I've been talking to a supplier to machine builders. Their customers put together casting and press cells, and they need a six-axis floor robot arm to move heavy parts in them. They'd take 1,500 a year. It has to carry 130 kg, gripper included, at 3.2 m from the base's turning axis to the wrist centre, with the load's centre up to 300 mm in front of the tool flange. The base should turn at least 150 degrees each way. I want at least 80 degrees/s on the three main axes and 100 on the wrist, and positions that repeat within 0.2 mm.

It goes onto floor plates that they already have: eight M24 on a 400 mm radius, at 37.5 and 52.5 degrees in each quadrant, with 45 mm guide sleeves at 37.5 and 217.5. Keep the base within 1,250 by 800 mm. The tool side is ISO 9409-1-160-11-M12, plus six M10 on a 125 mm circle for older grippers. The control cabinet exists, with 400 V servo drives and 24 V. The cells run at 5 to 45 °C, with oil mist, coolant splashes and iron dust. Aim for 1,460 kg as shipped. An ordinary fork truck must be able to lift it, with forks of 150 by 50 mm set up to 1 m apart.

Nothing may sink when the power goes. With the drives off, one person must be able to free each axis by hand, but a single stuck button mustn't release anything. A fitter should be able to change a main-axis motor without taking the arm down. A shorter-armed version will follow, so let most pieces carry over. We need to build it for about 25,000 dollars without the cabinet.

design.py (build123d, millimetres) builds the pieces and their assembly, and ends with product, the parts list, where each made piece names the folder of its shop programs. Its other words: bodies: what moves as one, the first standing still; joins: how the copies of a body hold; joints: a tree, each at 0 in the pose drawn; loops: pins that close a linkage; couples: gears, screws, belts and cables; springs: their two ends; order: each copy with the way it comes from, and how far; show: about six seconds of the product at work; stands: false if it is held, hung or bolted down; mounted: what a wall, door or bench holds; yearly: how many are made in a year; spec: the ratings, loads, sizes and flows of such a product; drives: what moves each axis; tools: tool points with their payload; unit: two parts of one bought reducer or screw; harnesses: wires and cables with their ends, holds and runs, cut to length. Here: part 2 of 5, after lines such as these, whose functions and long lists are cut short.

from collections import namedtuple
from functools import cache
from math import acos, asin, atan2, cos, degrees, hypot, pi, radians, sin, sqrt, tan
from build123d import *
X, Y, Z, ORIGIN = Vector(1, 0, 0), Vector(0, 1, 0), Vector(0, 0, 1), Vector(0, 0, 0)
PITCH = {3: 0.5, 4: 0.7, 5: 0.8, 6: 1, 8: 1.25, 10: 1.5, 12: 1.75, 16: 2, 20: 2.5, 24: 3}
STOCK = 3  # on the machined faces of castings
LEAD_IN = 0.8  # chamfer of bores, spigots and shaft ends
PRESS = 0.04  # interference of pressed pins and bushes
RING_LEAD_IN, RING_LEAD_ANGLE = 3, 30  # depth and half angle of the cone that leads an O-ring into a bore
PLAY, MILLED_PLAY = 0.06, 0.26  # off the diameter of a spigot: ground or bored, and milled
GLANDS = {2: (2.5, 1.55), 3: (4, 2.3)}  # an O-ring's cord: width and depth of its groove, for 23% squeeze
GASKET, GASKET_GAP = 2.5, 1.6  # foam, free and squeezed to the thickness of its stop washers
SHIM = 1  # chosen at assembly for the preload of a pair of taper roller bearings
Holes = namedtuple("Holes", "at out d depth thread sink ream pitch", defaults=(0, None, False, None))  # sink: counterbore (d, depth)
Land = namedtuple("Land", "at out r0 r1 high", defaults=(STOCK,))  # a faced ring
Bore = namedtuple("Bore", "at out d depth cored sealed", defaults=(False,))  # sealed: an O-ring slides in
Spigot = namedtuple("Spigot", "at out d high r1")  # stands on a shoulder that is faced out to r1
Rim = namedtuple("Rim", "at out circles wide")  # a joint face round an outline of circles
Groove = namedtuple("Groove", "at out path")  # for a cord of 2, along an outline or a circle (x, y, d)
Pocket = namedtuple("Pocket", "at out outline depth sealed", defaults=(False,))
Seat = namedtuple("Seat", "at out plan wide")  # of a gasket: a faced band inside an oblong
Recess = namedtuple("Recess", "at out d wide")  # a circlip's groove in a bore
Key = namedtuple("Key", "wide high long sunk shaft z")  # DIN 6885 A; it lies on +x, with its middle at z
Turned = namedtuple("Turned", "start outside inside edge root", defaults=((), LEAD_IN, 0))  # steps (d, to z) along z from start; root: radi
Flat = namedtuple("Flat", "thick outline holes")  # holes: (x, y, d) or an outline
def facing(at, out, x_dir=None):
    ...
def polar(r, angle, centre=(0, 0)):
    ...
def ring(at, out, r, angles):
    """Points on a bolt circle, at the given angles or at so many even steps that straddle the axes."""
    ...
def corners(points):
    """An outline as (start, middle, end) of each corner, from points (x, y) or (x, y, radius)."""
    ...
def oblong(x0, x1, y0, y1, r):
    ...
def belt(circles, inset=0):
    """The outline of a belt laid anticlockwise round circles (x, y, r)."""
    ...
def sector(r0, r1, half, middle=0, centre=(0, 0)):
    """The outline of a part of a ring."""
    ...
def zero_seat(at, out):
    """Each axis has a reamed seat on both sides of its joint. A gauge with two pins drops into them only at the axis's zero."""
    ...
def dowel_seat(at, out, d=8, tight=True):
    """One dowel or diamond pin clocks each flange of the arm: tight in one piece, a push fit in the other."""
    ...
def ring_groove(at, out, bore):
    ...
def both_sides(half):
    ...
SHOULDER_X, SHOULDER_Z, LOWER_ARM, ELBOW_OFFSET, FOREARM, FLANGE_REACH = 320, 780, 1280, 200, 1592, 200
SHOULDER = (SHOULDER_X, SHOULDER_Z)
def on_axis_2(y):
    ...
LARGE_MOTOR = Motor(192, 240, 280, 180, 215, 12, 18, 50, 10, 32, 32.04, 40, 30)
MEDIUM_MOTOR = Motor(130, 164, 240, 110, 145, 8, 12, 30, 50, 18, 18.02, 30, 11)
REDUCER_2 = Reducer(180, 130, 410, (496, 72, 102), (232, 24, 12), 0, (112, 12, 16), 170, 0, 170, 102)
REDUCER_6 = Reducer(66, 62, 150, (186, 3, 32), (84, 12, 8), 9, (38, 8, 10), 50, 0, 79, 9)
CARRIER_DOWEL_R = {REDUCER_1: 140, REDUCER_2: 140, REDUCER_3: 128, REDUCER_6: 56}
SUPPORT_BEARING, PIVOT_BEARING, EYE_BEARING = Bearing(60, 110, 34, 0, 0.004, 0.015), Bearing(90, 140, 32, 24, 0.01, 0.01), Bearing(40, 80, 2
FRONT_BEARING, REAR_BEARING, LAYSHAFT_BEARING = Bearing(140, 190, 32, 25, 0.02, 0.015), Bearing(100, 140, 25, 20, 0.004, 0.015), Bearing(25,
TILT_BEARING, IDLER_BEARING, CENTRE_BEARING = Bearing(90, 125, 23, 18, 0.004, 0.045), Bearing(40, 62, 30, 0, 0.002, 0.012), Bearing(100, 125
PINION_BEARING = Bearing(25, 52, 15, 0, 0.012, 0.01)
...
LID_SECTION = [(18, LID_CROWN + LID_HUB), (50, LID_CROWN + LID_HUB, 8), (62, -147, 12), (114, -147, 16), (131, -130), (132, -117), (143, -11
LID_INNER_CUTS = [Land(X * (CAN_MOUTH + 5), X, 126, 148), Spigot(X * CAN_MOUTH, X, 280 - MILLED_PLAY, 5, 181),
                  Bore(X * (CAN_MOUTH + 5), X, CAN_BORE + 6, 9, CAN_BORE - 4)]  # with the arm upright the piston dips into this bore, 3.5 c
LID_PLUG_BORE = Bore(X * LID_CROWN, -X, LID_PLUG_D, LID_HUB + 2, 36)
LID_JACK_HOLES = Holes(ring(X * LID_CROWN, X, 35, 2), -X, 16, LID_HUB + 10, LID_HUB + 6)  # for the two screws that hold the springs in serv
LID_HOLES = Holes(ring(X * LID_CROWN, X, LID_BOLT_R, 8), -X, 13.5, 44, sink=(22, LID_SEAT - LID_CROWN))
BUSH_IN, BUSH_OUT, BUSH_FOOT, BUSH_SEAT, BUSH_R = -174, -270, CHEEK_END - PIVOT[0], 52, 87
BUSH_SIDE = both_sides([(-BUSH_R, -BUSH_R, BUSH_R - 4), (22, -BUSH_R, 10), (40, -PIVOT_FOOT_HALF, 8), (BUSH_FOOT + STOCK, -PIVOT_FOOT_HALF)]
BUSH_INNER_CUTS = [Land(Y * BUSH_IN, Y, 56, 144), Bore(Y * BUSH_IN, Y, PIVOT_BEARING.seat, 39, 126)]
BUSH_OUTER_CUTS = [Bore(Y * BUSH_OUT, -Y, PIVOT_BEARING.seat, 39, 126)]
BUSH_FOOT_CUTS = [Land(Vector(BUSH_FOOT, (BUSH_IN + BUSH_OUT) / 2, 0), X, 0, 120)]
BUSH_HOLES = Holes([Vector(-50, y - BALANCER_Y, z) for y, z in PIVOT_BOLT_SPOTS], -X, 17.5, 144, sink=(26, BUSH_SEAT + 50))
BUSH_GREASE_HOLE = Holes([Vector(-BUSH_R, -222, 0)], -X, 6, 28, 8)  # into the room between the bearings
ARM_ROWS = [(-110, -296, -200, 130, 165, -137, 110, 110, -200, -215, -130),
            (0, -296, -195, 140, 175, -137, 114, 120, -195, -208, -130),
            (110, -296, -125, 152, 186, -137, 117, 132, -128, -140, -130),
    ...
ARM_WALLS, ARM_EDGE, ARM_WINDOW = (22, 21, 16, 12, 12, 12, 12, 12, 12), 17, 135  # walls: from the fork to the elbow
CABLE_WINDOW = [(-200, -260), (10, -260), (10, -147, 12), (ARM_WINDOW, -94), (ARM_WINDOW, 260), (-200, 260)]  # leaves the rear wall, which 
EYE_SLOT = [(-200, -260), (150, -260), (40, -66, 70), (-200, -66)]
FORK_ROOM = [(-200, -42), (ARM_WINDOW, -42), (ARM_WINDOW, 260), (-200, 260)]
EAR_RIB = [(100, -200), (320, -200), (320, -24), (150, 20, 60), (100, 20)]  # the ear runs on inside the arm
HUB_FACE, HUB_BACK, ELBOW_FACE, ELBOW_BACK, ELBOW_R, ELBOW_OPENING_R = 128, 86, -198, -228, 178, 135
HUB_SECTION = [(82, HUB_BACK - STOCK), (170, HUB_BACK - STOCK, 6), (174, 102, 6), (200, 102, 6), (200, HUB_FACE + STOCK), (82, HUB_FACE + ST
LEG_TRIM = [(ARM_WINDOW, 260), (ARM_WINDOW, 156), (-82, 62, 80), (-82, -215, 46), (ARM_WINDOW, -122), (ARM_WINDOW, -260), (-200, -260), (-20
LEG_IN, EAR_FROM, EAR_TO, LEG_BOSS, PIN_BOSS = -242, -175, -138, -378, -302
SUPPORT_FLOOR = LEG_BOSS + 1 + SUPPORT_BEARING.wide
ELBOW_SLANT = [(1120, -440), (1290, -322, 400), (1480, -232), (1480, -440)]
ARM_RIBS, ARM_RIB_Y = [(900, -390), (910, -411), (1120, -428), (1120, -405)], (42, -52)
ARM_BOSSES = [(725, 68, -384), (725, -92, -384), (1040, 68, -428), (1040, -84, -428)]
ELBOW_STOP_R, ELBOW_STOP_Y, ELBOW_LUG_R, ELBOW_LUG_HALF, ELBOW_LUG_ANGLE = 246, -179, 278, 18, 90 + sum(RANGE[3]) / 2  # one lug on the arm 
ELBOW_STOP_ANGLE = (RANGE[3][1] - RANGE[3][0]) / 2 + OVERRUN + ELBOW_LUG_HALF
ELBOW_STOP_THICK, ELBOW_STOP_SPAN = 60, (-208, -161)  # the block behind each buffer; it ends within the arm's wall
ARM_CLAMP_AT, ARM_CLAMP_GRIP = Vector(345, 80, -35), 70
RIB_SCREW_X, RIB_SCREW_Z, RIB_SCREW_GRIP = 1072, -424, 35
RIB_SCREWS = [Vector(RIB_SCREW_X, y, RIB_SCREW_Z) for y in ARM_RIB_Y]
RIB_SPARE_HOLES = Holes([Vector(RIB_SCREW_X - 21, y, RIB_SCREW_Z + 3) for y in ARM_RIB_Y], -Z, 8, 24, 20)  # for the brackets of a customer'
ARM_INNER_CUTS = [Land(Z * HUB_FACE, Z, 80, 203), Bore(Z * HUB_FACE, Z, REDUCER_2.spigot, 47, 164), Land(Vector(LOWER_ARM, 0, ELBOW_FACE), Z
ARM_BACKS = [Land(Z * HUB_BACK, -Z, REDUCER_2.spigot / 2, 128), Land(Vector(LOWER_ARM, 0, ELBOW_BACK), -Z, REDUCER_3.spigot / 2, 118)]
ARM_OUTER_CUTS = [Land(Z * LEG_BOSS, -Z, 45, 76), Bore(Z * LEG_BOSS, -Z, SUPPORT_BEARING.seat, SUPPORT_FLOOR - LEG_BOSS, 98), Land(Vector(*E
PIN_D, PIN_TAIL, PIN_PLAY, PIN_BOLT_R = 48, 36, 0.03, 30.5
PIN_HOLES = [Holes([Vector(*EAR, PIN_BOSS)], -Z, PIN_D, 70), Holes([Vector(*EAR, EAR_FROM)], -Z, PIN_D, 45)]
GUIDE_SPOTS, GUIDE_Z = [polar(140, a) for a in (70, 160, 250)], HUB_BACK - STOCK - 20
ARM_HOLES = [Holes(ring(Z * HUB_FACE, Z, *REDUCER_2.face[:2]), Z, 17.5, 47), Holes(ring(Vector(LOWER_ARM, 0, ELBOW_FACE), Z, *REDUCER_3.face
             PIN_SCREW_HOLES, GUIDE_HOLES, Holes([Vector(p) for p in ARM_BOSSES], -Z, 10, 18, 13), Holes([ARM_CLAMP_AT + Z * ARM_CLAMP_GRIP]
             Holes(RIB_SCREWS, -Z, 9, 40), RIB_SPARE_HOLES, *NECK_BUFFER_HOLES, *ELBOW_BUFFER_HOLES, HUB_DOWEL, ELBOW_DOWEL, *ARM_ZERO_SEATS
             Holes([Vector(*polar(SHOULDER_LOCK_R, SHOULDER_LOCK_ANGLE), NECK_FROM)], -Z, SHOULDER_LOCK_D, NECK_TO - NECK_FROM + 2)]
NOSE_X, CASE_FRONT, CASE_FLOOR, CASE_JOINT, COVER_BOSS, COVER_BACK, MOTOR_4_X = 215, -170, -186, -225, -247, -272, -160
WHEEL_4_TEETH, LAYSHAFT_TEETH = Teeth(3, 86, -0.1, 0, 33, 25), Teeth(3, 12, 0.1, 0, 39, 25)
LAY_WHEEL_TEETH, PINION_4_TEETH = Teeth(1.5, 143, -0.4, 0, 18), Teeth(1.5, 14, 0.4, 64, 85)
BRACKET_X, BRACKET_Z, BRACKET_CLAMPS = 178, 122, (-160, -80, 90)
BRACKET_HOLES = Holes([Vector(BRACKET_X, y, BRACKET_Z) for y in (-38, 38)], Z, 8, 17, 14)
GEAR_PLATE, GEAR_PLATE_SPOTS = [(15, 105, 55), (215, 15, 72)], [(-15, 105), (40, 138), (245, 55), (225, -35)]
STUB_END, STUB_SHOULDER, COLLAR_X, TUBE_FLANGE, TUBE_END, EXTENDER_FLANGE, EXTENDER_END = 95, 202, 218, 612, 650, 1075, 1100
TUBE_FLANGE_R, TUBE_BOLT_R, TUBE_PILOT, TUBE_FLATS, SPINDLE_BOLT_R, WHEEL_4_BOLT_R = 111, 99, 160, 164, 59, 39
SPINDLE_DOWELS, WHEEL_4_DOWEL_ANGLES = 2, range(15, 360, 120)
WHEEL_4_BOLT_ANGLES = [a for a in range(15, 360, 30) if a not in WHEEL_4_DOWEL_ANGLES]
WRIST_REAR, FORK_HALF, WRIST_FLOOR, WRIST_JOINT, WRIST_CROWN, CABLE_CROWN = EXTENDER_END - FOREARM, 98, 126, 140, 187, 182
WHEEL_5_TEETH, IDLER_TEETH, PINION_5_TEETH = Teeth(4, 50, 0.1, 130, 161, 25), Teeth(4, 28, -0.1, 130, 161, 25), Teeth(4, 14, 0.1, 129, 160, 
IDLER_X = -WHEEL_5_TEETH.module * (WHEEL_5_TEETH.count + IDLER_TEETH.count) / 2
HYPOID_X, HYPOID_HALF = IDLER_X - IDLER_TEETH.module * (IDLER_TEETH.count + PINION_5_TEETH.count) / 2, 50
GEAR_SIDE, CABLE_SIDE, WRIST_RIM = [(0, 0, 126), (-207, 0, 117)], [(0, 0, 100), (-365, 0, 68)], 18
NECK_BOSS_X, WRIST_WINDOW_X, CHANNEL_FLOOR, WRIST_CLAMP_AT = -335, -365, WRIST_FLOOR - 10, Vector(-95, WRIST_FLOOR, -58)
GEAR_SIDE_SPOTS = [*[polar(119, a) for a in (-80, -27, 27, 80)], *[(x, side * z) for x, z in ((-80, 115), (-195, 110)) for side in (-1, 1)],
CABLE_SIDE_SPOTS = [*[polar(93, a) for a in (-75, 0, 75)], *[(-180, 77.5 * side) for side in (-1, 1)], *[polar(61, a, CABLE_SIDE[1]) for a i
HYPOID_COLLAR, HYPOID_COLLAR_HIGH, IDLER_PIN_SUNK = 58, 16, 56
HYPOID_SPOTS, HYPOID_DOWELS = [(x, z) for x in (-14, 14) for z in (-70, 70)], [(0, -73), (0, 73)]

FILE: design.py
def collar(more=0):
    """The outline of the hypoid gearbox's collar, which shuts the gear chamber."""
    half = HYPOID_COLLAR + more
    return oblong(-half, half, -half, half, 34 + more)


def trunnion_seats(out):
    return [Bore(out * WRIST_FLOOR, out, TILT_BEARING.seat, 20, 104), Bore(out * (WRIST_FLOOR - 20), out, TILT_SEAL[1], 10, 104)]


IDLER_PIN_D, IDLER_THROW = 30, 0.2  # of the pin's two ends, and of its eccentric journal
IDLER_SEAT = Bore(Vector(IDLER_X, -WRIST_FLOOR, -IDLER_THROW), -Y, IDLER_PIN_D - 0.015, IDLER_PIN_SUNK, IDLER_PIN_D - 2 * STOCK)
# A bridge on four legs carries the outer ends of the idler's pin and of the pinion. Its z runs outward like the gears'
BRIDGE_UNDER, BRIDGE_WEB, BRIDGE_TOP, SET_SCREW = IDLER_TEETH.z1 + 0.3, 164, 178, (6, 20)
BRIDGE_PLAN = both_sides([(-280, -35, 32), (-216, -35, 10), (-212, -93, 15), (-161, -93, 12), (-158, -62, 10), (-119, -62, 10), (-116, -93, 14), (-84, -93, 15), (-84, -52, 12), (-121, -22, 15)])
BRIDGE_SPOTS, BRIDGE_DOWELS = both_sides([(-196, -77), (-100, -77)]), both_sides([(-174, -79)])
BRIDGE_LEDGES = [(x0, x1, *sorted((63 * side, 108 * side)), 15) for x0, x1 in ((-212, -161), (-116, -84)) for side in (-1, 1)]
BRIDGE_TOP_FACE, BRIDGE_HOLES = Land(Vector(IDLER_X, 0, BRIDGE_TOP), Z, 0, 140), Holes([Vector(*p, BRIDGE_TOP) for p in BRIDGE_SPOTS], Z, 13.5, 43, sink=(20, 13))
BRIDGE_PIN_BORE = Bore(Vector(IDLER_X, -IDLER_THROW, BRIDGE_UNDER), -Z, IDLER_PIN_D + 0.02, BRIDGE_TOP - BRIDGE_UNDER + 0.5, IDLER_SEAT.cored)
BRIDGE_BEARING_SEAT = Bore(Vector(HYPOID_X, 0, BRIDGE_UNDER), -Z, PINION_BEARING.seat, PINION_BEARING.wide, 40)
BRIDGE_CUTS = [*[Land(Vector(*p, WRIST_JOINT), -Z, 0, 19) for p in BRIDGE_SPOTS + BRIDGE_DOWELS], *[Land(f.at, -Z, 0, 38) for f in (BRIDGE_PIN_BORE, BRIDGE_BEARING_SEAT)],
               BRIDGE_PIN_BORE, BRIDGE_BEARING_SEAT, Holes([Vector(*p, WRIST_JOINT) for p in BRIDGE_DOWELS], -Z, 8.03, 12, ream=True)]
BRIDGE_THROAT = Bore(Vector(HYPOID_X, 0, BRIDGE_TOP), Z, 46, 4, BRIDGE_BEARING_SEAT.cored)
BRIDGE_LOCK = Holes([Vector(IDLER_X + IDLER_PIN_D / 2 + SET_SCREW[1], -IDLER_THROW, (BRIDGE_WEB + BRIDGE_TOP) / 2)], X, SET_SCREW[0], 26, 23)  # its set screw locks the eccentric
LEDGE_HOLES = Holes([Vector(x, -WRIST_JOINT, z) for x, z in BRIDGE_SPOTS], -Y, 12, 33, 29)
LEDGE_DOWEL_HOLES = Holes([Vector(x, -WRIST_JOINT, z) for x, z in BRIDGE_DOWELS], -Y, 8, 12, ream=True)
WRIST_GEAR_CUTS = [Rim(-Y * WRIST_JOINT, -Y, GEAR_SIDE, WRIST_RIM), *trunnion_seats(-Y), Land(IDLER_SEAT.at, -Y, 0, 38), IDLER_SEAT,
                   *[Land(Vector((x0 + x1) / 2, -WRIST_JOINT, (z0 + z1) / 2), -Y, 0, 34) for x0, x1, z0, z1, _ in BRIDGE_LEDGES],
                   *[Land(Vector(HYPOID_X, -WRIST_FLOOR, z), -Y, 0, 26) for z in (-64, 64)], Pocket(Vector(HYPOID_X, -WRIST_FLOOR, 0), -Y, collar(0.1), HYPOID_COLLAR_HIGH + 1, True)]
WRIST_CABLE_CUTS = [Rim(Y * WRIST_JOINT, Y, CABLE_SIDE, WRIST_RIM), *trunnion_seats(Y)]
HYPOID_HOLES = Holes([Vector(HYPOID_X + x, -WRIST_FLOOR, z) for x, z in HYPOID_SPOTS], -Y, 10, 27, 23)
HYPOID_DOWEL_HOLES = Holes([Vector(HYPOID_X + x, -WRIST_FLOOR, z) for x, z in HYPOID_DOWELS], -Y, 8, 12, ream=True)
WRIST_GEAR_HOLES = [Holes([Vector(x, -WRIST_JOINT, z) for x, z in GEAR_SIDE_SPOTS], -Y, 6, 17, 13), HYPOID_HOLES, HYPOID_DOWEL_HOLES, LEDGE_HOLES, LEDGE_DOWEL_HOLES]
WRIST_CABLE_HOLES = [Holes([Vector(x, WRIST_JOINT, z) for x, z in CABLE_SIDE_SPOTS], Y, 6, 17, 13), Holes([WRIST_CLAMP_AT], Y, 8, 16, 13)]
COVER_SCREW_SEAT = WRIST_JOINT + 25
WRIST_COVER_HOLES = Holes([Vector(x, -WRIST_CROWN, z) for x, z in GEAR_SIDE_SPOTS], -Y, 6.6, 53, sink=(16, WRIST_CROWN - COVER_SCREW_SEAT))
CABLE_COVER_HOLES = Holes([Vector(x, CABLE_CROWN, z) for x, z in CABLE_SIDE_SPOTS], Y, 6.6, 48, sink=(16, CABLE_CROWN - COVER_SCREW_SEAT))
WRIST_PLUGS = Holes([Vector(x, -WRIST_CROWN, z) for x, z in ((-245, 55), (-137, -88))], -Y, 16, 26, 22, sink=(30, 5), pitch=1.5)
SEALING_RING = (20, 0, 1.5, 16.2)
WRIST_COVER_GROOVE, CABLE_COVER_GROOVE = Groove(-Y * WRIST_JOINT, Y, belt(GEAR_SIDE, 14.5)), Groove(Y * WRIST_JOINT, -Y, belt(CABLE_SIDE, 14.5))
WRIST_COVER_RIM, CABLE_COVER_RIM, MEDALLION_R = Rim(-Y * WRIST_JOINT, Y, GEAR_SIDE, 19), Rim(Y * WRIST_JOINT, -Y, CABLE_SIDE, 19), 76
# The wrist cover is milled inside where it comes close: its wall round wheel 5, and the flanks of its plug bosses beside the bridge
WHEEL_5_ROOM = Bore(WRIST_COVER_RIM.at, Y, 215, WHEEL_5_TEETH.z1 + 2 - WRIST_JOINT, 212)
BRIDGE_ROOMS = [Pocket(-Y * (BRIDGE_TOP - 10), Y, oblong(*plan), 11) for plan in ((-275, -215, 0, 38, 12), (-120, -82, -96, -58, 12))]

# ---- Tilt housing: x runs along axis 6 from the wrist centre
OUTPUT_6_X, TILT_HALF, TILT_REAR, TRUNNION_BOLT_R, CAP_BOLT_R = 157, 96, -85, 33, 70
TILT_FRONT = OUTPUT_6_X - REDUCER_6.flange[2]
TILT_BODY = [(0, TILT_REAR - STOCK), (78, TILT_REAR - STOCK), (78, 35, 20), (94, 70, 20), (94, TILT_FRONT + STOCK), (0, TILT_FRONT + STOCK)]
TILT_ROOM = [(0, -100), (62, -100), (62, 42), (72, 54), (72, 140), (0, 140)]
TILT_FRONT_CUTS = [Land(X * TILT_FRONT, X, 68, 98), Bore(X * TILT_FRONT, X, REDUCER_6.case, 50, 144, True)]
TILT_REAR_CUTS = [Land(X * TILT_REAR, -X, 58, 82)]
TILT_SIDE_CUTS = {side: [Land(Y * side * TILT_HALF, Y * side, 0, 58), Bore(Y * side * TILT_HALF, Y * side, TILT_BEARING.journal + PLAY, 4, cored)] for side, cored in ((-1, 0), (1, 44))}
TILT_GROOVES = {side: ring_groove(Y * side * (TILT_HALF - 4), Y * side, 80) for side in (-1, 1)}
TILT_DOWEL_HOLES = Holes(ring(Y * (4 - TILT_HALF), Y, TRUNNION_BOLT_R, 4), -Y, 8.03, 12, ream=True)
TILT_ZERO_SEATS = [zero_seat((0, 84, 55.5), Z), zero_seat((TILT_FRONT - 13, TILT_BODY[-2][0], 0), Y)]
TILT_SIDE_HOLES = {side: Holes(ring(Y * side * (TILT_HALF - 4), Y, TRUNNION_BOLT_R, 8), Y * side, 10, 24, 20) for side in (-1, 1)}
TILT_FRONT_HOLES = Holes(ring(X * TILT_FRONT, X, *REDUCER_6.rim[:2]), X, 8, 22, 18)
TILT_REAR_HOLES = Holes(ring(X * TILT_REAR, X, CAP_BOLT_R, 4), -X, 5, 15, 12)
TILT_CAP_CORNER = 17  # it swings past the cast boss of the idler's pin
TILT_CAP_SECTION = [(0, -126), (54, -126, TILT_CAP_CORNER - 5), (57, TILT_REAR + STOCK), (78, TILT_REAR + STOCK), (77.5, -94, 2), (62, -94, 3), (59, -131, TILT_CAP_CORNER), (0, -131)]
TILT_CAP_FACE, TILT_CAP_HOLES = Land(X * TILT_REAR, X, 52, 82), Holes(ring(X * -94, X, CAP_BOLT_R, 4), -X, 5.5, 15, sink=(10, 2))
TILT_CAP_GROOVE = ring_groove(X * TILT_REAR, X, 126)

# ---- Motor cover of axis 2: z runs outward from the reducer's flange
MOTOR_COVER_HIGH, MOTOR_COVER_RIM = REDUCER_2.motor - REDUCER_2.flange[2], 22
MOTOR_COVER_SECTION = [(202, -STOCK), (250, -STOCK), (249, MOTOR_COVER_RIM + 2, 4), (219, MOTOR_COVER_RIM + 2, 3), (217, 52, 14), (127, 56, 6), (126, MOTOR_COVER_HIGH + STOCK), (87, MOTOR_COVER_HIGH + STOCK), (86, 37), (201, 37, 3)]
MOTOR_COVER_INNER_CUTS = [Land(ORIGIN, -Z, 196, 256), Bore(ORIGIN, -Z, REDUCER_2.case, 35, 402)]
MOTOR_COVER_OUTER_CUTS = [Land(Z * MOTOR_COVER_HIGH, Z, 82, 130), Bore(Z * MOTOR_COVER_HIGH, Z, LARGE_MOTOR.pilot, 6, 172)]
MOTOR_COVER_HOLES = Holes(ring(Z * (MOTOR_COVER_RIM + 2), Z, *REDUCER_2.rim[:2]), Z, 13.5, 31, sink=(20, 2))
MOTOR_COVER_MOTOR_HOLES = Holes(ring(Z * MOTOR_COVER_HIGH, Z, LARGE_MOTOR.circle / 2, 4), Z, 12, 23, 20)
MOTOR_COVER_PLUGS = Holes(ring(Z * 60, Z, 170, (90, 270)), Z, 16, 31, 27, sink=(26, 2), pitch=1.5)

# ---- Turned pieces
CABLE_TUBE = Turned(-6, [(114, 0), (80, 254)], [(68, 254)], 1)  # it stands 40 above the column's deck
CABLE_TUBE_HOLES = Holes(ring(Z * -6, Z, 49, 4), -Z, 6.6, 9)
STOP_PIN = Turned(-STOP_PIN_SUNK, [(STOP_PIN_D + PRESS, 2), (38, 114)], edge=1, root=1.6)
SUPPORT_SHAFT = Turned(CHEEK_OUT - SUPPORT_FLOOR, [(SUPPORT_BEARING.journal, CHEEK_OUT - SUPPORT_FLOOR + SUPPORT_BEARING.wide), (65 + PRESS, 0)])
SUPPORT_SHAFT_HOLE = Holes([ORIGIN], Z, 12, 30, 24)
SUPPORT_CAP = Turned(0, [(88, 5), (60, 9)], [(13.5, 9)])
# One screw draws the sleeve against the eye bearing's inner ring, and the ring against the pin's shoulder. The pin's flange passes the service hole with 2 a side.
EYE_FROM, EYE_TO = [BALANCER_Y - PIN_BOSS + side * EYE_BEARING.wide / 2 for side in (-1, 1)]
ROD_PIN = Turned(-8, [(SERVICE_D - 4, 0), (PIN_D - PIN_PLAY, EYE_FROM), (EYE_BEARING.journal, EYE_TO - 0.3), (PIN_TAIL - PIN_PLAY, 162)], edge=0.5, root=1)
PIN_SLEEVE = Turned(EYE_TO, [(PIN_D - PIN_PLAY, 172)], [(PIN_TAIL, 164), (0, 172)], 0.5)
PIN_SLEEVE_HOLE = Holes([Z * PIN_SLEEVE.outside[0][1]], Z, 13.5, 12)
ROD_PIN_THREADS = [Holes([Z * ROD_PIN.outside[-1][1]], Z, 12, 30, 24), Holes([Z * ROD_PIN.start], -Z, 12, 30, 24)]  # for the sleeve's screw, and for a puller
ROD_PIN_HOLES = Holes(ring(Z * -8, Z, PIN_BOLT_R, 4), -Z, 6.6, 11)
PIVOT_SHAFT = Turned(-PIVOT_FLANGE_HIGH, [(PIVOT_FLANGE_D - PLAY, 0), (PIVOT_SEAL[0], 11), (PIVOT_BEARING.journal, 85)], root=1.6)
PIVOT_SHAFT_HOLES = Holes(ring(ORIGIN, Z, PIVOT_BOLT_R, 12), Z, 13.5, 25, sink=(20, 10))
PIVOT_RETAINER = Turned(PIVOT_SHAFT.outside[-1][1], [(PIVOT_BEARING.d - 0.1, 93 + SHIM), (108, 100)], [(16, 100)])
RETAINER_HOLES = Holes(ring(Z * PIVOT_RETAINER.outside[1][1], Z, 30, 4), Z, 9, 18, sink=(14, 8))
PIVOT_END_HOLES = Holes(ring(Z * PIVOT_RETAINER.start, Z, 30, 4), Z, 8, 21, 17)
PIVOT_CAP = Turned(0, [(PIVOT_BEARING.od + 0.03, 14), (62, 22)], [(126, 10), (0, 14), (36, 22)])
PISTON = Turned(-25, [(CAN_BORE - 1, 0), (132, 10)], [(22, 0), (ROD_D + 0.1, 10)])
PISTON_GROOVE, GUIDE_STRIP = (CAN_BORE - 3.2, -20, -5), 1.5  # d, from, to
ROD_BUSH = Turned(-56, [(50 + PRESS, 0), (62, 10)], [(ROD_D + 0.08, 10 - ROD_WIPER[2]), (ROD_WIPER[1], 10)], 0.5)
ROD_HOLES = [Holes([ORIGIN], -Z, 20, 48, 40), Holes([Z * ROD_LONG], Z, 24, 49, 40)]
EYE_HOLE = Holes([-X * EYE_SHANK], -X, 24, 37, 30)
EYE_GREASE_HOLE = Holes([-Y * EYE_R], -Y, 6, 17, 8)  # onto the groove in the middle of the bearing's outer ring
SPINDLE_REAR, WHEEL_4_SPIGOT = -190, 56
SPINDLE = Turned(SPINDLE_REAR, [(REAR_BEARING.journal, -160), (104, STUB_END - 16), (138, STUB_END), (96 - PLAY, STUB_END + 5)],
                 [(WHEEL_4_SPIGOT + 2 * GLANDS[2][1], SPINDLE_REAR + 3), (WHEEL_4_SPIGOT, SPINDLE_REAR + 13), (52, STUB_END + 5)], 0.5)
SPINDLE_HOLES = [Holes(ring(Z * STUB_END, Z, SPINDLE_BOLT_R, 16), Z, 9, 19), Holes(ring(Z * SPINDLE_REAR, -Z, WHEEL_4_BOLT_R, WHEEL_4_BOLT_ANGLES), -Z, 10, 22, 17)]
SPINDLE_DOWEL_HOLES = [Holes(ring(Z * z, out, r, angles), out, 8.03, 12) for z, out, r, angles in ((STUB_END, Z, SPINDLE_BOLT_R, SPINDLE_DOWELS), (SPINDLE_REAR, -Z, WHEEL_4_BOLT_R, WHEEL_4_DOWEL_ANGLES))]
CABLE_LINER = Turned(-13, [(55.6, -10), (43.8, 92)], [(38, 92)], 1)  # its flange is shut in between wheel 4 and the spindle
TRUNNION = Turned(TILT_HALF - 4, [(TILT_BEARING.journal, 129 + SHIM), (102, 137)], [(44, 137)])
TRUNNION_HOLES = Holes(ring(Z * 137, Z, TRUNNION_BOLT_R, 8), Z, 11, 49, sink=(17.5, 11))
TRUNNION_CLAMP_HOLE, TRUNNION_CLAMP_ANGLE = Holes([Vector(37, 0, TRUNNION.outside[-1][1])], Z, 5, 15, 12), 55
IDLER_PIN = Turned(WRIST_FLOOR - IDLER_PIN_SUNK + 4, [(IDLER_PIN_D, WRIST_FLOOR), (IDLER_BEARING.d + 2.5 * IDLER_THROW, BRIDGE_UNDER - 0.1), (IDLER_PIN_D, BRIDGE_TOP)], edge=0.5)  # before its journal is ground off centre
IDLER_PIN_HOLES = [Holes([Z * BRIDGE_TOP], Z, 10, 54, 15), Holes([Z * IDLER_PIN.start], -Z, 8.5, 54), Holes(ring(Z * BRIDGE_TOP, Z, 10, 2), Z, 5, 6)]  # for a puller, to vent the blind seat, and for a pin spanner
TOOL_FLANGE_HIGH = FLANGE_REACH - OUTPUT_6_X
TOOL_FLANGE = Turned(0, [(178, 21), (200, TOOL_FLANGE_HIGH)], [(REDUCER_6.spigot, TOOL_FLANGE_HIGH - 8), (100, TOOL_FLANGE_HIGH)], 1)  # ISO 9409-1-160-11-M12
TOOL_FLANGE_SCREWS = Holes(ring(Z * (TOOL_FLANGE_HIGH - 8), Z, *REDUCER_6.face[:2]), Z, 11, 39, sink=(17.5, 12))
TOOL_FLANGE_HOLES = [TOOL_FLANGE_SCREWS, Holes(ring(Z * TOOL_FLANGE_HIGH, Z, 80, range(30, 360, 30)), Z, 12, 23, 18), Holes(ring(Z * TOOL_FLANGE_HIGH, Z, 80, [0]), Z, 12, 15, ream=True),
                     Holes(ring(Z * TOOL_FLANGE_HIGH, Z, 62.5, range(15, 360, 60)), Z, 10, 23, 18)]
TOOL_FLANGE_DOWEL, TOOL_FLANGE_ZERO_SEATS = dowel_seat(X * CARRIER_DOWEL_R[REDUCER_6], -Z, 6), [zero_seat((100 * side, 0, 31), X * side)._replace(depth=9) for side in (-1, 1)]
# After hardening a gear specialist grinds the flanks. The shop has no such step, so the hob gives the finished size
# Each mesh is set to 0.06 of backlash at 20 C, of which run-out takes 0.02 and cooling to 5 C 0.022 at most. Layshaft and idler are chosen from grades of tooth thickness 0.02 apart,
# the idler's eccentric pin shares the play between its two meshes, and motor 4 is shifted in its seat before its screws are tightened.
BACKLASH = 0.03  # off each tooth: 4.1 arcmin at axis 5, 1.9 at axis 4


def tip(teeth):
    return teeth.module * (teeth.count + 2 + 2 * teeth.shift)


PINION_1 = Turned(LARGE_MOTOR.nose - LARGE_MOTOR.grip + 2, [(LARGE_MOTOR.shank, LARGE_MOTOR.nose), (40, PINION_1_TEETH.z0), (tip(PINION_1_TEETH), PINION_1_TEETH.z1)], edge=0.5)
PINION_4 = Turned(MEDIUM_MOTOR.nose - MEDIUM_MOTOR.grip, [(MEDIUM_MOTOR.shank, PINION_4_TEETH.z0), (tip(PINION_4_TEETH), PINION_4_TEETH.z1)], edge=0.5)
PINION_5 = Turned(80, [(40 + PRESS, PINION_5_TEETH.z0), (tip(PINION_5_TEETH), PINION_5_TEETH.z1), (33, BRIDGE_UNDER), (PINION_BEARING.journal, BRIDGE_UNDER + PINION_BEARING.wide)], edge=0.5)
# The layshaft's twelve teeth run on, turned down, as a spline that is pressed into the lay wheel: 45 MPa on its flanks at the peak of 388 N m.
SPLINE, SPLINE_MAJOR, SPLINE_MINOR = LAYSHAFT_TEETH._replace(z1=CASE_FLOOR - COVER_BOSS), 38, 33
LAYSHAFT = Turned(-15, [(LAYSHAFT_BEARING.journal, 0), (tip(LAYSHAFT_TEETH), LAYSHAFT_TEETH.z1), (SPLINE_MAJOR + PRESS, SPLINE.z1), (LAYSHAFT_BEARING.journal, 76)], edge=0.5)
LAY_WHEEL = Turned(0, [(tip(LAY_WHEEL_TEETH), LAY_WHEEL_TEETH.z1), (52, 20), (42, SPLINE.z1 - LAYSHAFT_TEETH.z1)], [(SPLINE_MINOR, SPLINE.z1 - LAYSHAFT_TEETH.z1)], 0.5)
PINION_KEY = Key(12, 8, 36, 5, 40, 104)
WHEEL_4 = Turned(-10, [(WHEEL_4_SPIGOT - 0.02, 0), (tip(WHEEL_4_TEETH), WHEEL_4_TEETH.z1), (REAR_SEAL[0], 84)], [(44, 84)], 0.5)
WHEEL_4_HOLES = Holes(ring(Z * WHEEL_4_TEETH.z1, Z, WHEEL_4_BOLT_R, WHEEL_4_BOLT_ANGLES), Z, 11, 37, sink=(17.5, 11))
WHEEL_4_DOWEL_HOLES = Holes(ring(ORIGIN, Z, WHEEL_4_BOLT_R, WHEEL_4_DOWEL_ANGLES), -Z, 8, 12)

WHEEL_4_WINDOWS = [Land(p, Z, 0, 25, WHEEL_4_TEETH.z1 + 1) for p in ring(-Z, Z, 84, 8)]  # they lighten it
IDLER = Turned(IDLER_TEETH.z0, [(tip(IDLER_TEETH), IDLER_TEETH.z1)], [(IDLER_BEARING.seat, IDLER_TEETH.z1)], 0.5)
WHEEL_5 = Turned(TILT_HALF - 4, [(TILT_BEARING.journal, 129), (102, WHEEL_5_TEETH.z0), (tip(WHEEL_5_TEETH), WHEEL_5_TEETH.z1)], edge=0.5)
WHEEL_5_HOLES = Holes(ring(Z * WHEEL_5_TEETH.z1, Z, TRUNNION_BOLT_R, 8), Z, 11, 73, sink=(17.5, 16))
WHEEL_5_DOWEL_HOLES = Holes(ring(Z * WHEEL_5.start, Z, TRUNNION_BOLT_R, 4), -Z, 8, 12)

# ---- Flat pieces
BASE_COVER = Flat(3, oblong(-647, -445, -334, 334, 8), [(*p, 6.6) for p in HATCH_SPOTS])
BELLY_PLATE = Flat(2, (0, 0, 376), [(*polar(BELLY_R, a), 6.6) for a in range(30, 360, 60)] + [(*polar(110, a), 12) for a in range(45, 360, 90)])  # with four drains
CONNECTOR_PLATE = Flat(4, oblong(-300, 300, 20, 186, 8), [
    *[(*p, 6.6) for p in PANEL_SPOTS], oblong(POWER_SOCKET_AT[0] - 56, POWER_SOCKET_AT[0] + 56, POWER_SOCKET_AT[1] - 18, POWER_SOCKET_AT[1] + 18, 3), (*SIGNAL_SOCKET_AT, 24),
    *[(p.X, p.Y, d) for spots, d in ((PANEL_BUTTONS, 12), (PANEL_POSTS, 4.5)) for p in spots]])
SOCKET_HOLES = Holes([Vector(at[0] + x, at[1] + y, 0) for at, spots in ((POWER_SOCKET_AT, POWER_SOCKET_SPOTS), (SIGNAL_SOCKET_AT, SIGNAL_SOCKET_SPOTS)) for x, y in spots], -Z, 4, 9, 7)
AIR_SOCKET_HOLE = Holes([Vector(*AIR_SOCKET_AT)], -Z, 12, 9, 7, pitch=1)
HATCH_GASKET = Flat(GASKET, BASE_COVER.outline, [*[(*p, 11.6) for p in HATCH_SPOTS], oblong(*BOX_HATCH)])
PANEL_GASKET = Flat(GASKET, CONNECTOR_PLATE.outline, [*[(*p, 11.6) for p in PANEL_SPOTS], oblong(*PANEL_WINDOW)])
RIGHT_POCKET_PLATE = Flat(POCKET_PLATE, corners([(-166, 450, 8), (-90, 412, 30), (90, 412, 30), (166, 450, 8), (166, 555, 30), (128, 640, 20), (50, 594, 120), (-60, 594, 120), (-138, 640, 20), (-166, 555, 30)]), [(*p, 17.5) for p in RIGHT_POCKET_SPOTS])
LEFT_POCKET_PLATE = Flat(POCKET_PLATE, corners([(-465, 452, 8), (-220, 392, 100), (290, 392, 40), (350, 452, 20), (350, 526, 8), (-465, 526, 8)]), [(*p, 17.5) for p in LEFT_POCKET_SPOTS])
RIGHT_POCKET_WINDOWS, LEFT_POCKET_WINDOWS, POCKET_WINDOW_D = (0,), (-310, 0, 310), 130
POCKET_SCREW_HOLES = Holes([Vector(x, 0, POCKET_HIGH / 2) for x in (-135, 135)], Z, 10, 18, 14)  # the screws end inside the wall, so that the fork bears flat
POCKET_DRAINS = Holes([p - Z * POCKET_HIGH for p in POCKET_SCREW_HOLES.at], -Z, 6.6, 13)
POCKET_WASHER = (34, 0, 3, 11)
GEAR_COVER_PLATE = Flat(2, belt(GEAR_PLATE), [(*p, 6.6) for p in GEAR_PLATE_SPOTS])
GUIDE_DISC = Flat(3, corners([(128, -85, 12), (128, 85, 12), (62, 152, 60), (-152, 152, 148), (-152, -152, 110), (-20, -148, 60)]), [(*p, 6.6) for p in GUIDE_SPOTS])
ELBOW_BRACKET = Flat(10, oblong(-22, 22, -178, 108, 8), [(0, p.Y, 9) for p in BRACKET_HOLES.at])
ELBOW_BRACKET_HOLES = Holes([Vector(0, y, ELBOW_BRACKET.thick) for y in BRACKET_CLAMPS], Z, 8, 17, 14)
ANGLE_LEG, ANGLE_WALL, ANGLE_LONG, ANGLE_Y, ANGLE_SPOTS = 30, 3, 56, -120, (-14, 14)  # under the elbow bracket, for a customer's hose clamp; its heel is its x axis
ANGLE_SCREW_HOLES, ANGLE_SPARE_HOLES = Holes([Vector(x, 18, ANGLE_WALL) for x in ANGLE_SPOTS], Z, 6.6, 6), Holes([Vector(x, 0, 18) for x in ANGLE_SPOTS], -Y, 9, 7)
ANGLE_THREADS = Holes([Vector(p.X, ANGLE_Y + p.Y, ELBOW_BRACKET.thick) for p in ANGLE_SCREW_HOLES.at], Z, 6, 17, 14)
CLAMP_PLATE = Flat(3, oblong(-30, 30, -30, 30, 8), [(0, 0, 9)])


# ======== Features. Each works on the part that is being built. ========
CUT = Mode.SUBTRACT


def across(axis, at):
    """The sketch plane square to an axis: (y, z) for X, (x, z) for Y, (x, y) for Z."""
    return Plane.YZ.offset(at) if axis.X else Plane.XZ.offset(-at) if axis.Y else Plane.XY.offset(at)


def sketch(outline, plane=Plane.XY):
    """The face inside an outline, or inside a circle (x, y, d)."""
    with BuildSketch(plane) as face:
        if isinstance(outline, tuple):
            with Locations(outline[:2]):
                Circle(outline[2] / 2)
        else:
            with BuildLine():
                for (start, middle, end), following in zip(outline, [*outline[1:], outline[0]]):
                    if middle is not None:
                        ThreePointArc(start, middle, end)
                    Line(end, following[0])
            make_face()
    return face.sketch


def slab(outline, axis, start, end, edge=0, mode=Mode.ADD):
    """An outline extruded along an axis, with the edges of both ends rounded."""
    with BuildPart() as plate:
        extrude(sketch(outline, across(axis, min(start, end))), abs(end - start), dir=axis)
        if edge:
            ends = plate.faces().sort_by(Axis(ORIGIN, axis))
            fillet(ends[0].edges() + ends[-1].edges(), edge)
    add(plate.part, mode=mode)


def dome(circles, inset, axis, rim, crown, edge, mode=Mode.ADD):
    """A cover's shape over a belt outline: 2 degrees of draft from the rim, and a rounded crown."""
    with BuildPart() as shape:
        loft([sketch(belt(circles, inset), across(axis, rim)), sketch(belt(circles, inset + abs(crown - rim) * tan(radians(2))), across(axis, crown))], ruled=True)
        fillet(shape.faces().sort_by(Axis(ORIGIN, axis))[-1 if crown > rim else 0].edges(), edge)
    add(shape.part, mode=mode)


def spun(section, axis=Z, at=ORIGIN, mode=Mode.ADD):
    """A section of points (r, height) revolved about an axis."""
    plane = facing(at, axis)
    revolve(sketch(corners(section), Plane(plane.origin, plane.x_dir, -plane.y_dir)), Axis(at, axis), mode=mode)


def rod(at, axis, d, start, end, bore=0, mode=Mode.ADD):
    spun([(bore / 2, start), (d / 2, start), (d / 2, end), (bore / 2, end)], axis, Vector(at), mode)


def boss(at, out, d, high, edge=2):
    """A cast boss with its top at the given point, and 5 degrees of draft."""
    spun([(0, 0), (d / 2, 0, edge), (d / 2 + high * tan(radians(5)), -high), (0, -high)], out, Vector(at))


def bosses(spots, out, d, high, edge=2):
    with BuildPart() as one:
        boss(ORIGIN, out, d, high, edge)
    add([Pos(Vector(p)) * one.part.solid() for p in spots])


def rods(spots, axis, d, start, end, mode=Mode.ADD):
    with BuildPart() as one:
        rod(ORIGIN, axis, d, start, end)
    add([Pos(Vector(p)) * one.part.solid() for p in spots], mode=mode)


def flowing(sections, axis, edge, mode=Mode.ADD):
    """A smooth loft through polygons (place along the axis, points), their corners blended over the length edge."""
    wires = []
    for k, (at, points) in enumerate(sections):
        blend, spots, curves = edge[k] if isinstance(edge, list) else edge, [across(axis, at).from_local_coords(p) for p in points], []
        for before, here, after in zip([spots[-1], *spots], spots, [*spots[1:], spots[0]]):
            a, b = [here + (p - here) * min(blend / (p - here).length, 0.48) for p in (before, after)]
            curves.append(Edge.make_bezier(a, here, b))
        wires.append(Wire([e for a, b in zip(curves, [*curves[1:], curves[0]]) for e in (a, Edge.make_line(a @ 1, b @ 0))]))
    add(Solid.make_loft(wires), mode=mode)


def inset_polygon(points, wall):
    """An anticlockwise polygon, each side moved in by a wall."""
    spots, moved = [Vector(p) for p in points], []
    for before, here, after in zip([spots[-1], *spots], spots, [*spots[1:], spots[0]]):
        a, b = Z.cross(here - before).normalized(), Z.cross(after - here).normalized()
        moved.append(tuple(here + (a + b) * (wall / (1 + a.dot(b))))[:2])
    return moved


def octagon(flats):
    return [polar(flats / 2 / cos(pi / 8), 22.5 + 45 * k) for k in range(8)]


def lug(centre, angle, r0, r1, side0, side1):
    """The outline of a block that lies along a radius."""
    return corners([(*polar(side, angle + 90, polar(r, angle, centre)), 4) for r, side in ((r0, side0), (r1, side0), (r1, side1), (r0, side1))])


def hole_section(h):
    r = h.d / 2
    mouth = [(0, 0), (h.sink[0] / 2, 0), (h.sink[0] / 2, -h.sink[1]), (r, -h.sink[1])] if h.sink else [(0, 0), (r, 0)]
    if h.thread:
        core = round(h.d - (h.pitch or PITCH[h.d]), 1) / 2
        return [*mouth, (r, -h.thread), (core, -h.thread), (core, -h.depth), (0, -h.depth)]
    return [*mouth, (r, -h.depth), (0, -h.depth)]


def face_plane(f):
    """The sketch plane of a groove or pocket."""
    return Plane(f.at, across(f.out, 0).x_dir, across(f.out, 0).z_dir)


def cutters(f):
    """The solids that a land, bore, spigot, joint face, seat, groove, pocket or set of holes takes away."""
    with BuildPart() as tool:
        if isinstance(f, Land):
            rod(f.at, f.out, 2 * f.r1, 0, f.high + 0.5, 2 * f.r0)
        elif isinstance(f, Bore):
            deep, wide = (RING_LEAD_IN, RING_LEAD_IN * tan(radians(RING_LEAD_ANGLE))) if f.sealed else (LEAD_IN, LEAD_IN)
            spun([(0, 0), (f.d / 2 + wide, 0), (f.d / 2, -deep), (f.d / 2, -f.depth), (0, -f.depth)], f.out, f.at)
        elif isinstance(f, Spigot):
            spun([(f.d / 2, 0), (f.r1, 0), (f.r1, f.high), (f.d / 2 - LEAD_IN, f.high), (f.d / 2, f.high - LEAD_IN)], f.out, f.at)
        elif isinstance(f, Rim):
            extrude(sketch(belt(f.circles, -3), across(f.out, sum(f.at))), STOCK + 0.5, dir=f.out)
        elif isinstance(f, Seat):
            extrude(sketch(oblong(*f.plan), face_plane(f)), STOCK + 1.5, dir=f.out)
        elif isinstance(f, Recess):
            rod(f.at, f.out, f.d, 0, f.wide)
        elif isinstance(f, Groove):
            with BuildSketch(face_plane(f)) as band:
                offset(sketch(f.path).face(), GLANDS[2][0] / 2, mode=Mode.ADD)
                offset(sketch(f.path).face(), -GLANDS[2][0] / 2, mode=CUT)
            extrude(band.sketch, GLANDS[2][1], dir=-f.out)
        elif isinstance(f, Pocket):
            extrude(sketch(f.outline, face_plane(f._replace(at=f.at + f.out))), f.depth + 1, dir=-f.out)
            if f.sealed:
                with BuildSketch(face_plane(f)) as mouth:
                    offset(sketch(f.outline).face(), RING_LEAD_IN * tan(radians(RING_LEAD_ANGLE)), mode=Mode.ADD)
                loft([mouth.sketch, sketch(f.outline, face_plane(f._replace(at=f.at - f.out * RING_LEAD_IN)))], ruled=True)
        else:
            spun(hole_section(f))
    return [facing(p, f.out).location * tool.part.solid() for p in f.at] if isinstance(f, Holes) else tool.part.solids()


def machine(*features):
    add([solid for f in features for solid in cutters(f)], mode=CUT)


def steps(start, diameters, edge, metal):
    """One side of a turned section as points (r, z), its outer corners chamfered; metal is -1 for the outside, 1 for a bore."""
    points = []
    for k, (d, end) in enumerate(diameters):
        for z, way, other in ((start, 1, k - 1), (end, -1, k + 1)):
            step = metal * (diameters[other][0] - d) / 2 if 0 <= other < len(diameters) else 2 * edge
            points += [(d / 2 + metal * edge, z), (d / 2, z + way * edge)][::way] if d and step > edge else [(d / 2, z)]
        start = end
    return points


def roots(t):
    """The filleted corners (r, z) of a shaft: those at the shoulders of its bearing, beyond its flange."""
    return [(min(d, following) / 2, z) for (d, z), (following, _) in zip(t.outside, t.outside[1:]) if t.root and abs(d - following) > 6 * t.root and z > 0]


def turn(t):
    outside = steps(t.start, t.outside, t.edge, -1)
    spun([(*p, t.root) if p in roots(t) else p for p in outside] + steps(t.start, t.inside or [(0, t.outside[-1][1])], t.edge, 1)[::-1])


def hob(t):
    """Cuts involute gaps; a tooth stands on +x."""
    pitch_r, angle = t.module * t.count / 2, radians(t.angle)
    base, root, top = pitch_r * cos(angle), pitch_r + t.module * (t.shift - 1.25), tip(t) / 2 + 0.1
    half = (t.module * (pi / 2 + 2 * t.shift * tan(angle)) - BACKLASH) / (2 * pitch_r) + tan(angle) - angle
    radii = [max(base, root) + (top - max(base, root)) * (k / 5) ** 1.5 for k in range(6)]
    flank = [(r, degrees(pi / t.count - half + tan(acos(base / r)) - acos(base / r))) for r in radii]
    with BuildSketch() as gap:
        with BuildLine():
            left, right = [Spline([polar(r, side * a) for r, a in flank]) for side in (-1, 1)]
            Polyline(left @ 1, (top + 1, 0), right @ 1)
            Polyline(left @ 0, *[polar(root, side * flank[0][1] * (0.55 if t.angle > 20 else 1)) for side in (-1, 1) if root < base], right @ 0)
        make_face()
    gaps = [Pos(0, 0, t.z0) * Rot(0, 0, 360 * (k + 0.5) / t.count) * gap.face() for k in range(t.count)]
    extrude(gaps, t.z1 - t.z0, dir=Z, mode=CUT)


def cut_out(flat):
    extrude(sketch(flat.outline), flat.thick, dir=Z)
    extrude([sketch(hole).face() for hole in flat.holes], flat.thick, dir=Z, mode=CUT)


# ======== Castings: each as it leaves the sand, then as machined ========
def anchor_pocket(pair, wall=0):
    loft([sketch(belt([(*p, r + wall) for p in pair]), across(Z, z)) for r, z in ((38, ANCHOR_SEAT + 2 - 1.5 * wall), (62, BOX_TOP))], mode=CUT)


@cache
def base_casting():
    with BuildPart() as room:
        slab(corners(FOOT_ROOM), Z, BASE_WALL + 1, FOOT_HIGH - BASE_WALL)
        spun(BASE_CONE_ROOM)
        flowing([(z - BASE_WALL, inset_polygon(points, BASE_WALL)) for z, points in HUMP], Z, 50)
        slab(oblong(*BOX_ROOM), Z, 40, BOX_TOP - 18)
        slab(oblong(*CABLE_WAY), X, -460, -410)
        for pair in ANCHORS:
            slab(belt([(*p, 26) for p in pair]), Z, 0, 100, mode=CUT)
            anchor_pocket(pair, BASE_WALL)
        for run_out in ANCHOR_RUN_OUTS:
            slab(belt(run_out, -BASE_WALL), Z, ANCHOR_SEAT + 2 - BASE_WALL, BOX_TOP, mode=CUT)
        rod(STOP_PIN_AT, Z, STOP_BOSS_D, -STOP_PIN_SUNK - BASE_WALL, 0, mode=CUT)
        slab(oblong(STOP_PIN_AT.X - 7, STOP_PIN_AT.X + 7, -BOX_HALF, BOX_HALF, 3), Z, STOP_RIB_Z, BOX_TOP, mode=CUT)  # rib under the stop pin
        rod(ORIGIN, Z, 2 * BELLY_R + 50, 0, BELLY_Z + BASE_WALL, mode=CUT)
        rods(BELLY_HOLES.at, Z, 22, 0, 22, CUT)  # a boss behind each screw of the belly plate
        slab(oblong(-BOX_HALF, BOX_HALF, 0, BOX_TOP, 3), X, BULKHEAD_AT.X, BULKHEAD_AT.X + BASE_WALL, mode=CUT)
        rod(BULKHEAD_AT, X, BULKHEAD_HOLE, -1, BASE_WALL + 1)
        rods([*SMB_HOLES.at, *BATTERY_HOLES.at, BASE_CLAMP_AT, EARTH_AT], Z, 22, -BASE_FLOOR, 0, CUT)
    with BuildPart() as base:
        slab(corners(FOOT_PLAN), Z, STOCK, FOOT_HIGH)
        fillet(base.edges().group_by(Axis.Z)[-1].sort_by(Axis.X)[1:], 12)
        spun(BASE_CONE)
        flowing(HUMP, Z, 50)
        for pair in ANCHORS:
            anchor_pocket(pair)
        for run_out in ANCHOR_RUN_OUTS:
            slab(belt(run_out), Z, ANCHOR_SEAT + 2, BOX_TOP, edge=4, mode=CUT)
        slab(corners(BOX_SIDE), Y, -BOX_HALF, BOX_HALF, edge=9)
        for side in (-1, 1):
            slab(corners(LIFTING_LUG), Y, side * (BOX_HALF - 22), side * BOX_HALF)
        boss(STOP_PIN_AT + Z * STOCK, Z, STOP_BOSS_D, 36)
        slab(oblong(*ZERO_BLOCK), Z, 85, ZERO_BLOCK_TOP, edge=4)
        bosses(ZERO_BOSSES, Z, 24, 14)
        slab(oblong(*HATCH_RIM), Z, BOX_TOP - 4, BOX_TOP + 4, edge=2)
        slab(oblong(*HATCH_RECESS), Z, BOX_TOP + STOCK, BOX_TOP + 5, mode=CUT)
        for notch in HATCH_DRAINS:
            slab(oblong(*notch), Z, BOX_TOP - 2, BOX_TOP + 5, mode=CUT)
        boss(DRAIN_PLUG.at[0], Y, 28, 20)
        rods([pad.at for pad in BASE_PADS], Z, 66, -STOCK, STOCK + 2)
        add(room.part, mode=CUT)
        rod(STOP_PIN_AT, Z, STOP_PIN_D - 2 * STOCK, -STOP_PIN_SUNK, 2 * STOCK, mode=CUT)
        rod(STOP_PIN_AT, Z, 24, -STOP_PIN_SUNK - BASE_WALL - 3, 0, mode=CUT)  # vents the pin's seat
        slab(oblong(*BOX_HATCH), Z, BOX_TOP - 30, BOX_TOP + 1, mode=CUT)
        slab(oblong(*BOX_PORCH), X, PANEL_X - 120, PANEL_X, mode=CUT)
        slab(oblong(*PANEL_PAD), X, PANEL_X - STOCK, PANEL_X)
        slab(oblong(*PANEL_WINDOW), X, PANEL_X - STOCK - 1, PANEL_X + 30, mode=CUT)
        spun([(0, 0), (192, 0), (191, BELLY_Z), (165, BELLY_Z), (165, 40), (82, 40), (82, 200), (0, 200)], mode=CUT)
    return base.part


def make_base():
    with BuildPart() as base:
        add(base_casting())
        machine(*BASE_PADS, *GUIDE_BORES, *BASE_SEATS, *BASE_TOP_CUTS, DRAIN_GROOVE, BASE_BACK, HATCH_SEAT, PANEL_SEAT, *BASE_HOLES)
    return base.part


@cache
def column_casting():
    with BuildPart() as cheek:
        slab(corners(RIGHT_CHEEK), Y, CHEEK_OUT, CHEEK_IN)
        fillet([e for e in cheek.edges() - cheek.edges().filter_by(Axis.Y) if e.center().X > CHEEK_END], 10)
        flowing(CHEEK_SCOOP, Y, 45, CUT)
        boss(on_axis_2(CHEEK_OUT - STOCK), -Y, 112, 25)
        boss(SERVICE_BORE.at, -Y, 102, 25, 5)
        slab(belt([(*SERVICE_HOLE, 30), (*SHOULDER, 30)]), Y, CHEEK_OUT + 3, CHEEK_OUT + 25, edge=4)
        slab((*SERVICE_HOLE, SERVICE_BORE.cored), Y, CHEEK_OUT - 10, CHEEK_IN + 1, mode=CUT)
        slab((*SHOULDER, COLUMN_RIGHT_CUTS[1].cored), Y, CHEEK_OUT - 10, CHEEK_IN + 1, mode=CUT)
    with BuildPart() as haunch:
        slab(corners(CHEEK_HAUNCH), X, CHEEK_END - 10, 240)
        slab(corners(HAUNCH_SIDE), Y, CHEEK_OUT, -290, mode=Mode.INTERSECT)
    with BuildPart() as stops:
        for angle, side in SHOULDER_STOPS:
            slab(lug(SHOULDER, angle, 150, 270, side * SHOULDER_BUFFER.high, side * 125), Y, NECK_FROM, RING_IN + 12)
        rod(on_axis_2(0), Y, 2 * RING_R + 4, 0, RING_OUT, 414, Mode.INTERSECT)
    with BuildPart() as column:
        flowing(BOWL, Z, 85)
        rod(ORIGIN, Z, 2 * DRUM_R, COLUMN_FOOT - STOCK, COLUMN_DECK - 5)
        slab(corners(STOP_LUG_ROOT), Y, -STOP_ROOT_HALF, STOP_ROOT_HALF)
        slab(corners(STOP_LUG), Y, -STOP_LUG_HALF, STOP_LUG_HALF)
        for x, z in RIGHT_POCKET_LOW_SPOTS:
            slab(belt([(x, z, 20), (x, z + 50, 10)]), Y, CHEEK_OUT, -300)
        flowing(BOWL_ROOM, Z, 75, CUT)
        slab(corners(BOWL_TRIM), Y, -500, 300, mode=CUT)
        slab((*SHOULDER, 412), Y, HUB_BACK - 10, RING_OUT, mode=CUT)  # room for the arm's hub
        for angle, side in SHOULDER_STOPS:  # and for its buffers
            slab(lug(SHOULDER, angle, 190, 275, -side * 10, side * (SHOULDER_BUFFER.high + 4)), Y, NECK_FROM - 5, RING_OUT, mode=CUT)
        rod(MOTOR_1_AT, Z, 262, -5, 300, mode=CUT)
        spun([(0, STOCK), (124, STOCK), (124, -45, 10), (100, -64, 10), (0, -64)], Z, MOTOR_1_AT)
        add(cheek.part)
        add(haunch.part)
        for x, y, z in GUSSET_FEET:
            slab(corners([*GUSSET_HEAD, (y, z)]), X, x - GUSSET_HALF, x + GUSSET_HALF)
        slab(corners(CHEEK_SWELL), Z, PIVOT[1] - PIVOT_FOOT_HALF, PIVOT[1] + PIVOT_FOOT_HALF)
        slab(corners(CHEEK_BLEND), Z, 650, 760)
        for pocket in CHEEK_POCKETS:
            slab(oblong(*pocket), Y, CHEEK_OUT + CHEEK_WALL, CHEEK_IN + 1, mode=CUT)
        slab(corners(LEFT_CHEEK), Y, RING_IN + 2, RING_IN + 38, edge=8)
        spun([(150, RING_IN), (RING_R, RING_IN, 8), (RING_R, RING_OUT - 12, 8), (250, RING_OUT + STOCK), (150, RING_OUT + STOCK)], Y, on_axis_2(0))
        slab((*SHOULDER, 404), Y, RING_IN - 1, RING_OUT + 10, mode=CUT)
        add(stops.part)
        for pair in (LEFT_POCKET_SPOTS[:2], LEFT_POCKET_SPOTS[2:]):
            slab(belt([(*p, 22) for p in pair]), Y, RING_IN + 30, LEFT_PAD_Y + STOCK)
        slab(oblong(*COLUMN_POST), Z, COLUMN_DECK - 5, COLUMN_CLAMP_Z + 22, edge=4)
        for seat in COLUMN_CLAMP_HOLES:
            boss(seat.at[0], seat.out, 24, 44)
        rods(BOWL_DRAINS, X, 16, -40, 30, CUT)
        spun([(0, 280), (179, 280), (179, COLUMN_CEILING), (44, COLUMN_CEILING), (44, 420), (0, 420)], mode=CUT)  # gear chamber and cable way
        spun([(0, 10), (87, 10), (87, -12, 4), (32, -16), (32, -52), (0, -52)], Z, MOTOR_1_AT, CUT)
    return column.part


def make_column():
    with BuildPart() as column:
        add(column_casting())
        machine(*COLUMN_FOOT_CUTS, *COLUMN_TOP_CUTS, *COLUMN_LEFT_CUTS, *COLUMN_RIGHT_CUTS, *COLUMN_REAR_CUTS, *COLUMN_HOLES)
    return column.part


@cache
def motor_cover_casting():
    with BuildPart() as cover:
        spun(MOTOR_COVER_SECTION)
        for p in MOTOR_COVER_PLUGS.at:
            boss(p, Z, 36, 12)
    return cover.part

def make_motor_cover():
    with BuildPart() as cover:
        add(motor_cover_casting())
        machine(*MOTOR_COVER_INNER_CUTS, *MOTOR_COVER_OUTER_CUTS, MOTOR_COVER_HOLES, MOTOR_COVER_MOTOR_HOLES, MOTOR_COVER_PLUGS)
    return cover.part


def arm_section(x, outer, outer_rear, outer_front, front, front_z, inner, inner_front, inner_rear, rear, rear_z):
    return x, [(outer_rear, outer), (outer_front, outer), (front, front_z), (inner_front, inner), (inner_rear, inner), (rear, rear_z)]


@cache
def lower_arm_casting():
    sections, elbow = [arm_section(*row) for row in ARM_ROWS], X * LOWER_ARM
    with BuildPart() as hollow:
        flowing([(x, inset_polygon(points, wall)) for (x, points), wall in zip(sections[2:], ARM_WALLS)], X, ARM_EDGE)
        slab(corners(EAR_RIB), Z, EAR_FROM, EAR_TO, mode=CUT)
    with BuildPart() as beyond_elbow:
        slab(oblong(LOWER_ARM, 1500, -200, 200, 5), Z, -450, -180)
        rod(elbow, Z, 2 * ELBOW_R, -460, -170, mode=CUT)
    with BuildPart() as arm:
        flowing(sections, X, ARM_EDGE)
        # the fork: right leg, the balancer's ear, and the window for the cables
        slab(corners(LEG_TRIM), Z, -320, 150, mode=CUT)
        slab(corners(CABLE_WINDOW), Z, EAR_TO, 150, mode=CUT)
        for room in (EYE_SLOT, FORK_ROOM):
            slab(corners(room), Z, LEG_IN, EAR_FROM, mode=CUT)
        slab(oblong(-200, ARM_WINDOW, 20, 260, 10), Z, LEG_IN + 20, EAR_TO + 30, mode=CUT)
        slab(sector(165, RING_R, NECK_HALF), Z, NECK_FROM, NECK_TO)
        add(hollow.part, mode=CUT)
        spun(HUB_SECTION)
        slab(sector(134, 197, NECK_HALF + 12), Z, GUIDE_Z + 4, 112, edge=6)
        spun([(0, LEG_BOSS - STOCK), (70, LEG_BOSS - STOCK), (74, -290), (0, -290)])
        spun([(0, LEG_BOSS - 10), (49, LEG_BOSS - 10), (49, -335), (30, -300), (30, LEG_IN + 5), (0, LEG_IN + 5)], mode=CUT)
        boss((*EAR, PIN_BOSS - STOCK), -Z, 84, 14)
        # the elbow: a cup that opens outward
        add(beyond_elbow.part, mode=CUT)
        slab(corners(ELBOW_SLANT), Y, -200, 200, mode=CUT)
        rod(elbow, Z, 2 * ELBOW_OPENING_R, -450, ELBOW_BACK - STOCK, mode=CUT)
        rod(elbow, Z, 292, ELBOW_BACK - STOCK, ELBOW_FACE + STOCK)
        rod(elbow, Z, 138, -250, -180, mode=CUT)
        for side in (-1, 1):
            slab(lug((LOWER_ARM, 0), side * ELBOW_STOP_ANGLE, ELBOW_STOP_R - 40, ELBOW_STOP_R + 40, side * ELBOW_BUFFER.high, side * (ELBOW_BUFFER.high + ELBOW_STOP_THICK)), Z, *ELBOW_STOP_SPAN)
        for y in ARM_RIB_Y:
            slab(corners(ARM_RIBS), Y, y - 12, y + 12, edge=5)
        rods(RIB_SCREWS, Z, 22, 4, RIB_SCREW_GRIP)
        bosses(ARM_BOSSES, -Z, 28, 22, 4)
        rods(RIB_SCREWS + RIB_SPARE_HOLES.at, Z, 17, -8, 0, CUT)
        rod(ARM_CLAMP_AT, Z, 30, 0, ARM_CLAMP_GRIP)
    return arm.part


def make_lower_arm():
    with BuildPart() as arm:
        add(lower_arm_casting())
        machine(*ARM_INNER_CUTS, *ARM_BACKS, *ARM_OUTER_CUTS, *PIN_HOLES, *ARM_HOLES)
    return arm.part


@cache
def balancer_body_casting():
    with BuildPart() as rib:
        slab(corners(CAN_RIB), Y, -10, 10)
    with BuildPart() as can:
        rod(ORIGIN, -Y, PIVOT_PAD_D, PIVOT_PAD_Y, CAN_R)
        rod(ORIGIN, X, 2 * CAN_R - 8, CAN_MOUTH, CAN_NOSE, CAN_BORE - 2 * STOCK + 2, Mode.INTERSECT)
        spun(CAN_SECTION, X)
        add([rib.part.rotate(Axis.X, 360 * (k + 0.5) / CAN_RIBS) for k in range(CAN_RIBS)])
        rod(ORIGIN, -Y, PIVOT_FLANGE_D + 20, 136, CAN_R + STOCK)
        rod(ORIGIN, -Y, PIVOT_FLANGE_D - 2 * STOCK, CAN_R - PIVOT_FLANGE_HIGH + STOCK, CAN_R + 10, mode=CUT)
        rod(ORIGIN, -Y, CAN_SIDE_CUTS[1].cored, 120, CAN_R, mode=CUT)
        slab(corners(CAN_LUG), Y, -12, 12)
    return can.part


def make_balancer_body():
    with BuildPart() as can:
        add(balancer_body_casting())
        machine(*CAN_MOUTH_CUTS, CAN_GUIDE, *CAN_NOSE_CUTS, *CAN_SIDE_CUTS, CAN_PIVOT_HOLES, CAN_LID_HOLES, CAN_LUG_HOLE)
    return can.part


@cache
def balancer_lid_casting():
    with BuildPart() as lid:
        spun(LID_SECTION, X)
        for k in range(8):  # scallops for the screws' heads
            slab(belt([(*polar(r, 45 * k + 22.5), d / 2) for r, d in ((LID_BOLT_R, 28), (LID_BOLT_R + 25, 40))]), X, LID_CROWN - 1, LID_SEAT - 2, mode=CUT)
    return lid.part


def make_balancer_lid():
    with BuildPart() as lid:
        add(balancer_lid_casting())
        machine(*LID_INNER_CUTS, LID_PLUG_BORE, LID_JACK_HOLES, LID_HOLES)
    return lid.part


@cache
def pivot_bush_casting():
    with BuildPart() as bush:
        slab(corners(BUSH_SIDE), Y, BUSH_OUT, BUSH_IN + STOCK, edge=5)
        rod(ORIGIN, Y, BUSH_OUTER_CUTS[0].cored, BUSH_OUT - 1, BUSH_IN + 5, mode=CUT)
    return bush.part


def make_pivot_bush():
    with BuildPart() as bush:
        add(pivot_bush_casting())
        machine(*BUSH_INNER_CUTS, *BUSH_OUTER_CUTS, *BUSH_FOOT_CUTS, BUSH_HOLES, BUSH_GREASE_HOLE)
    return bush.part
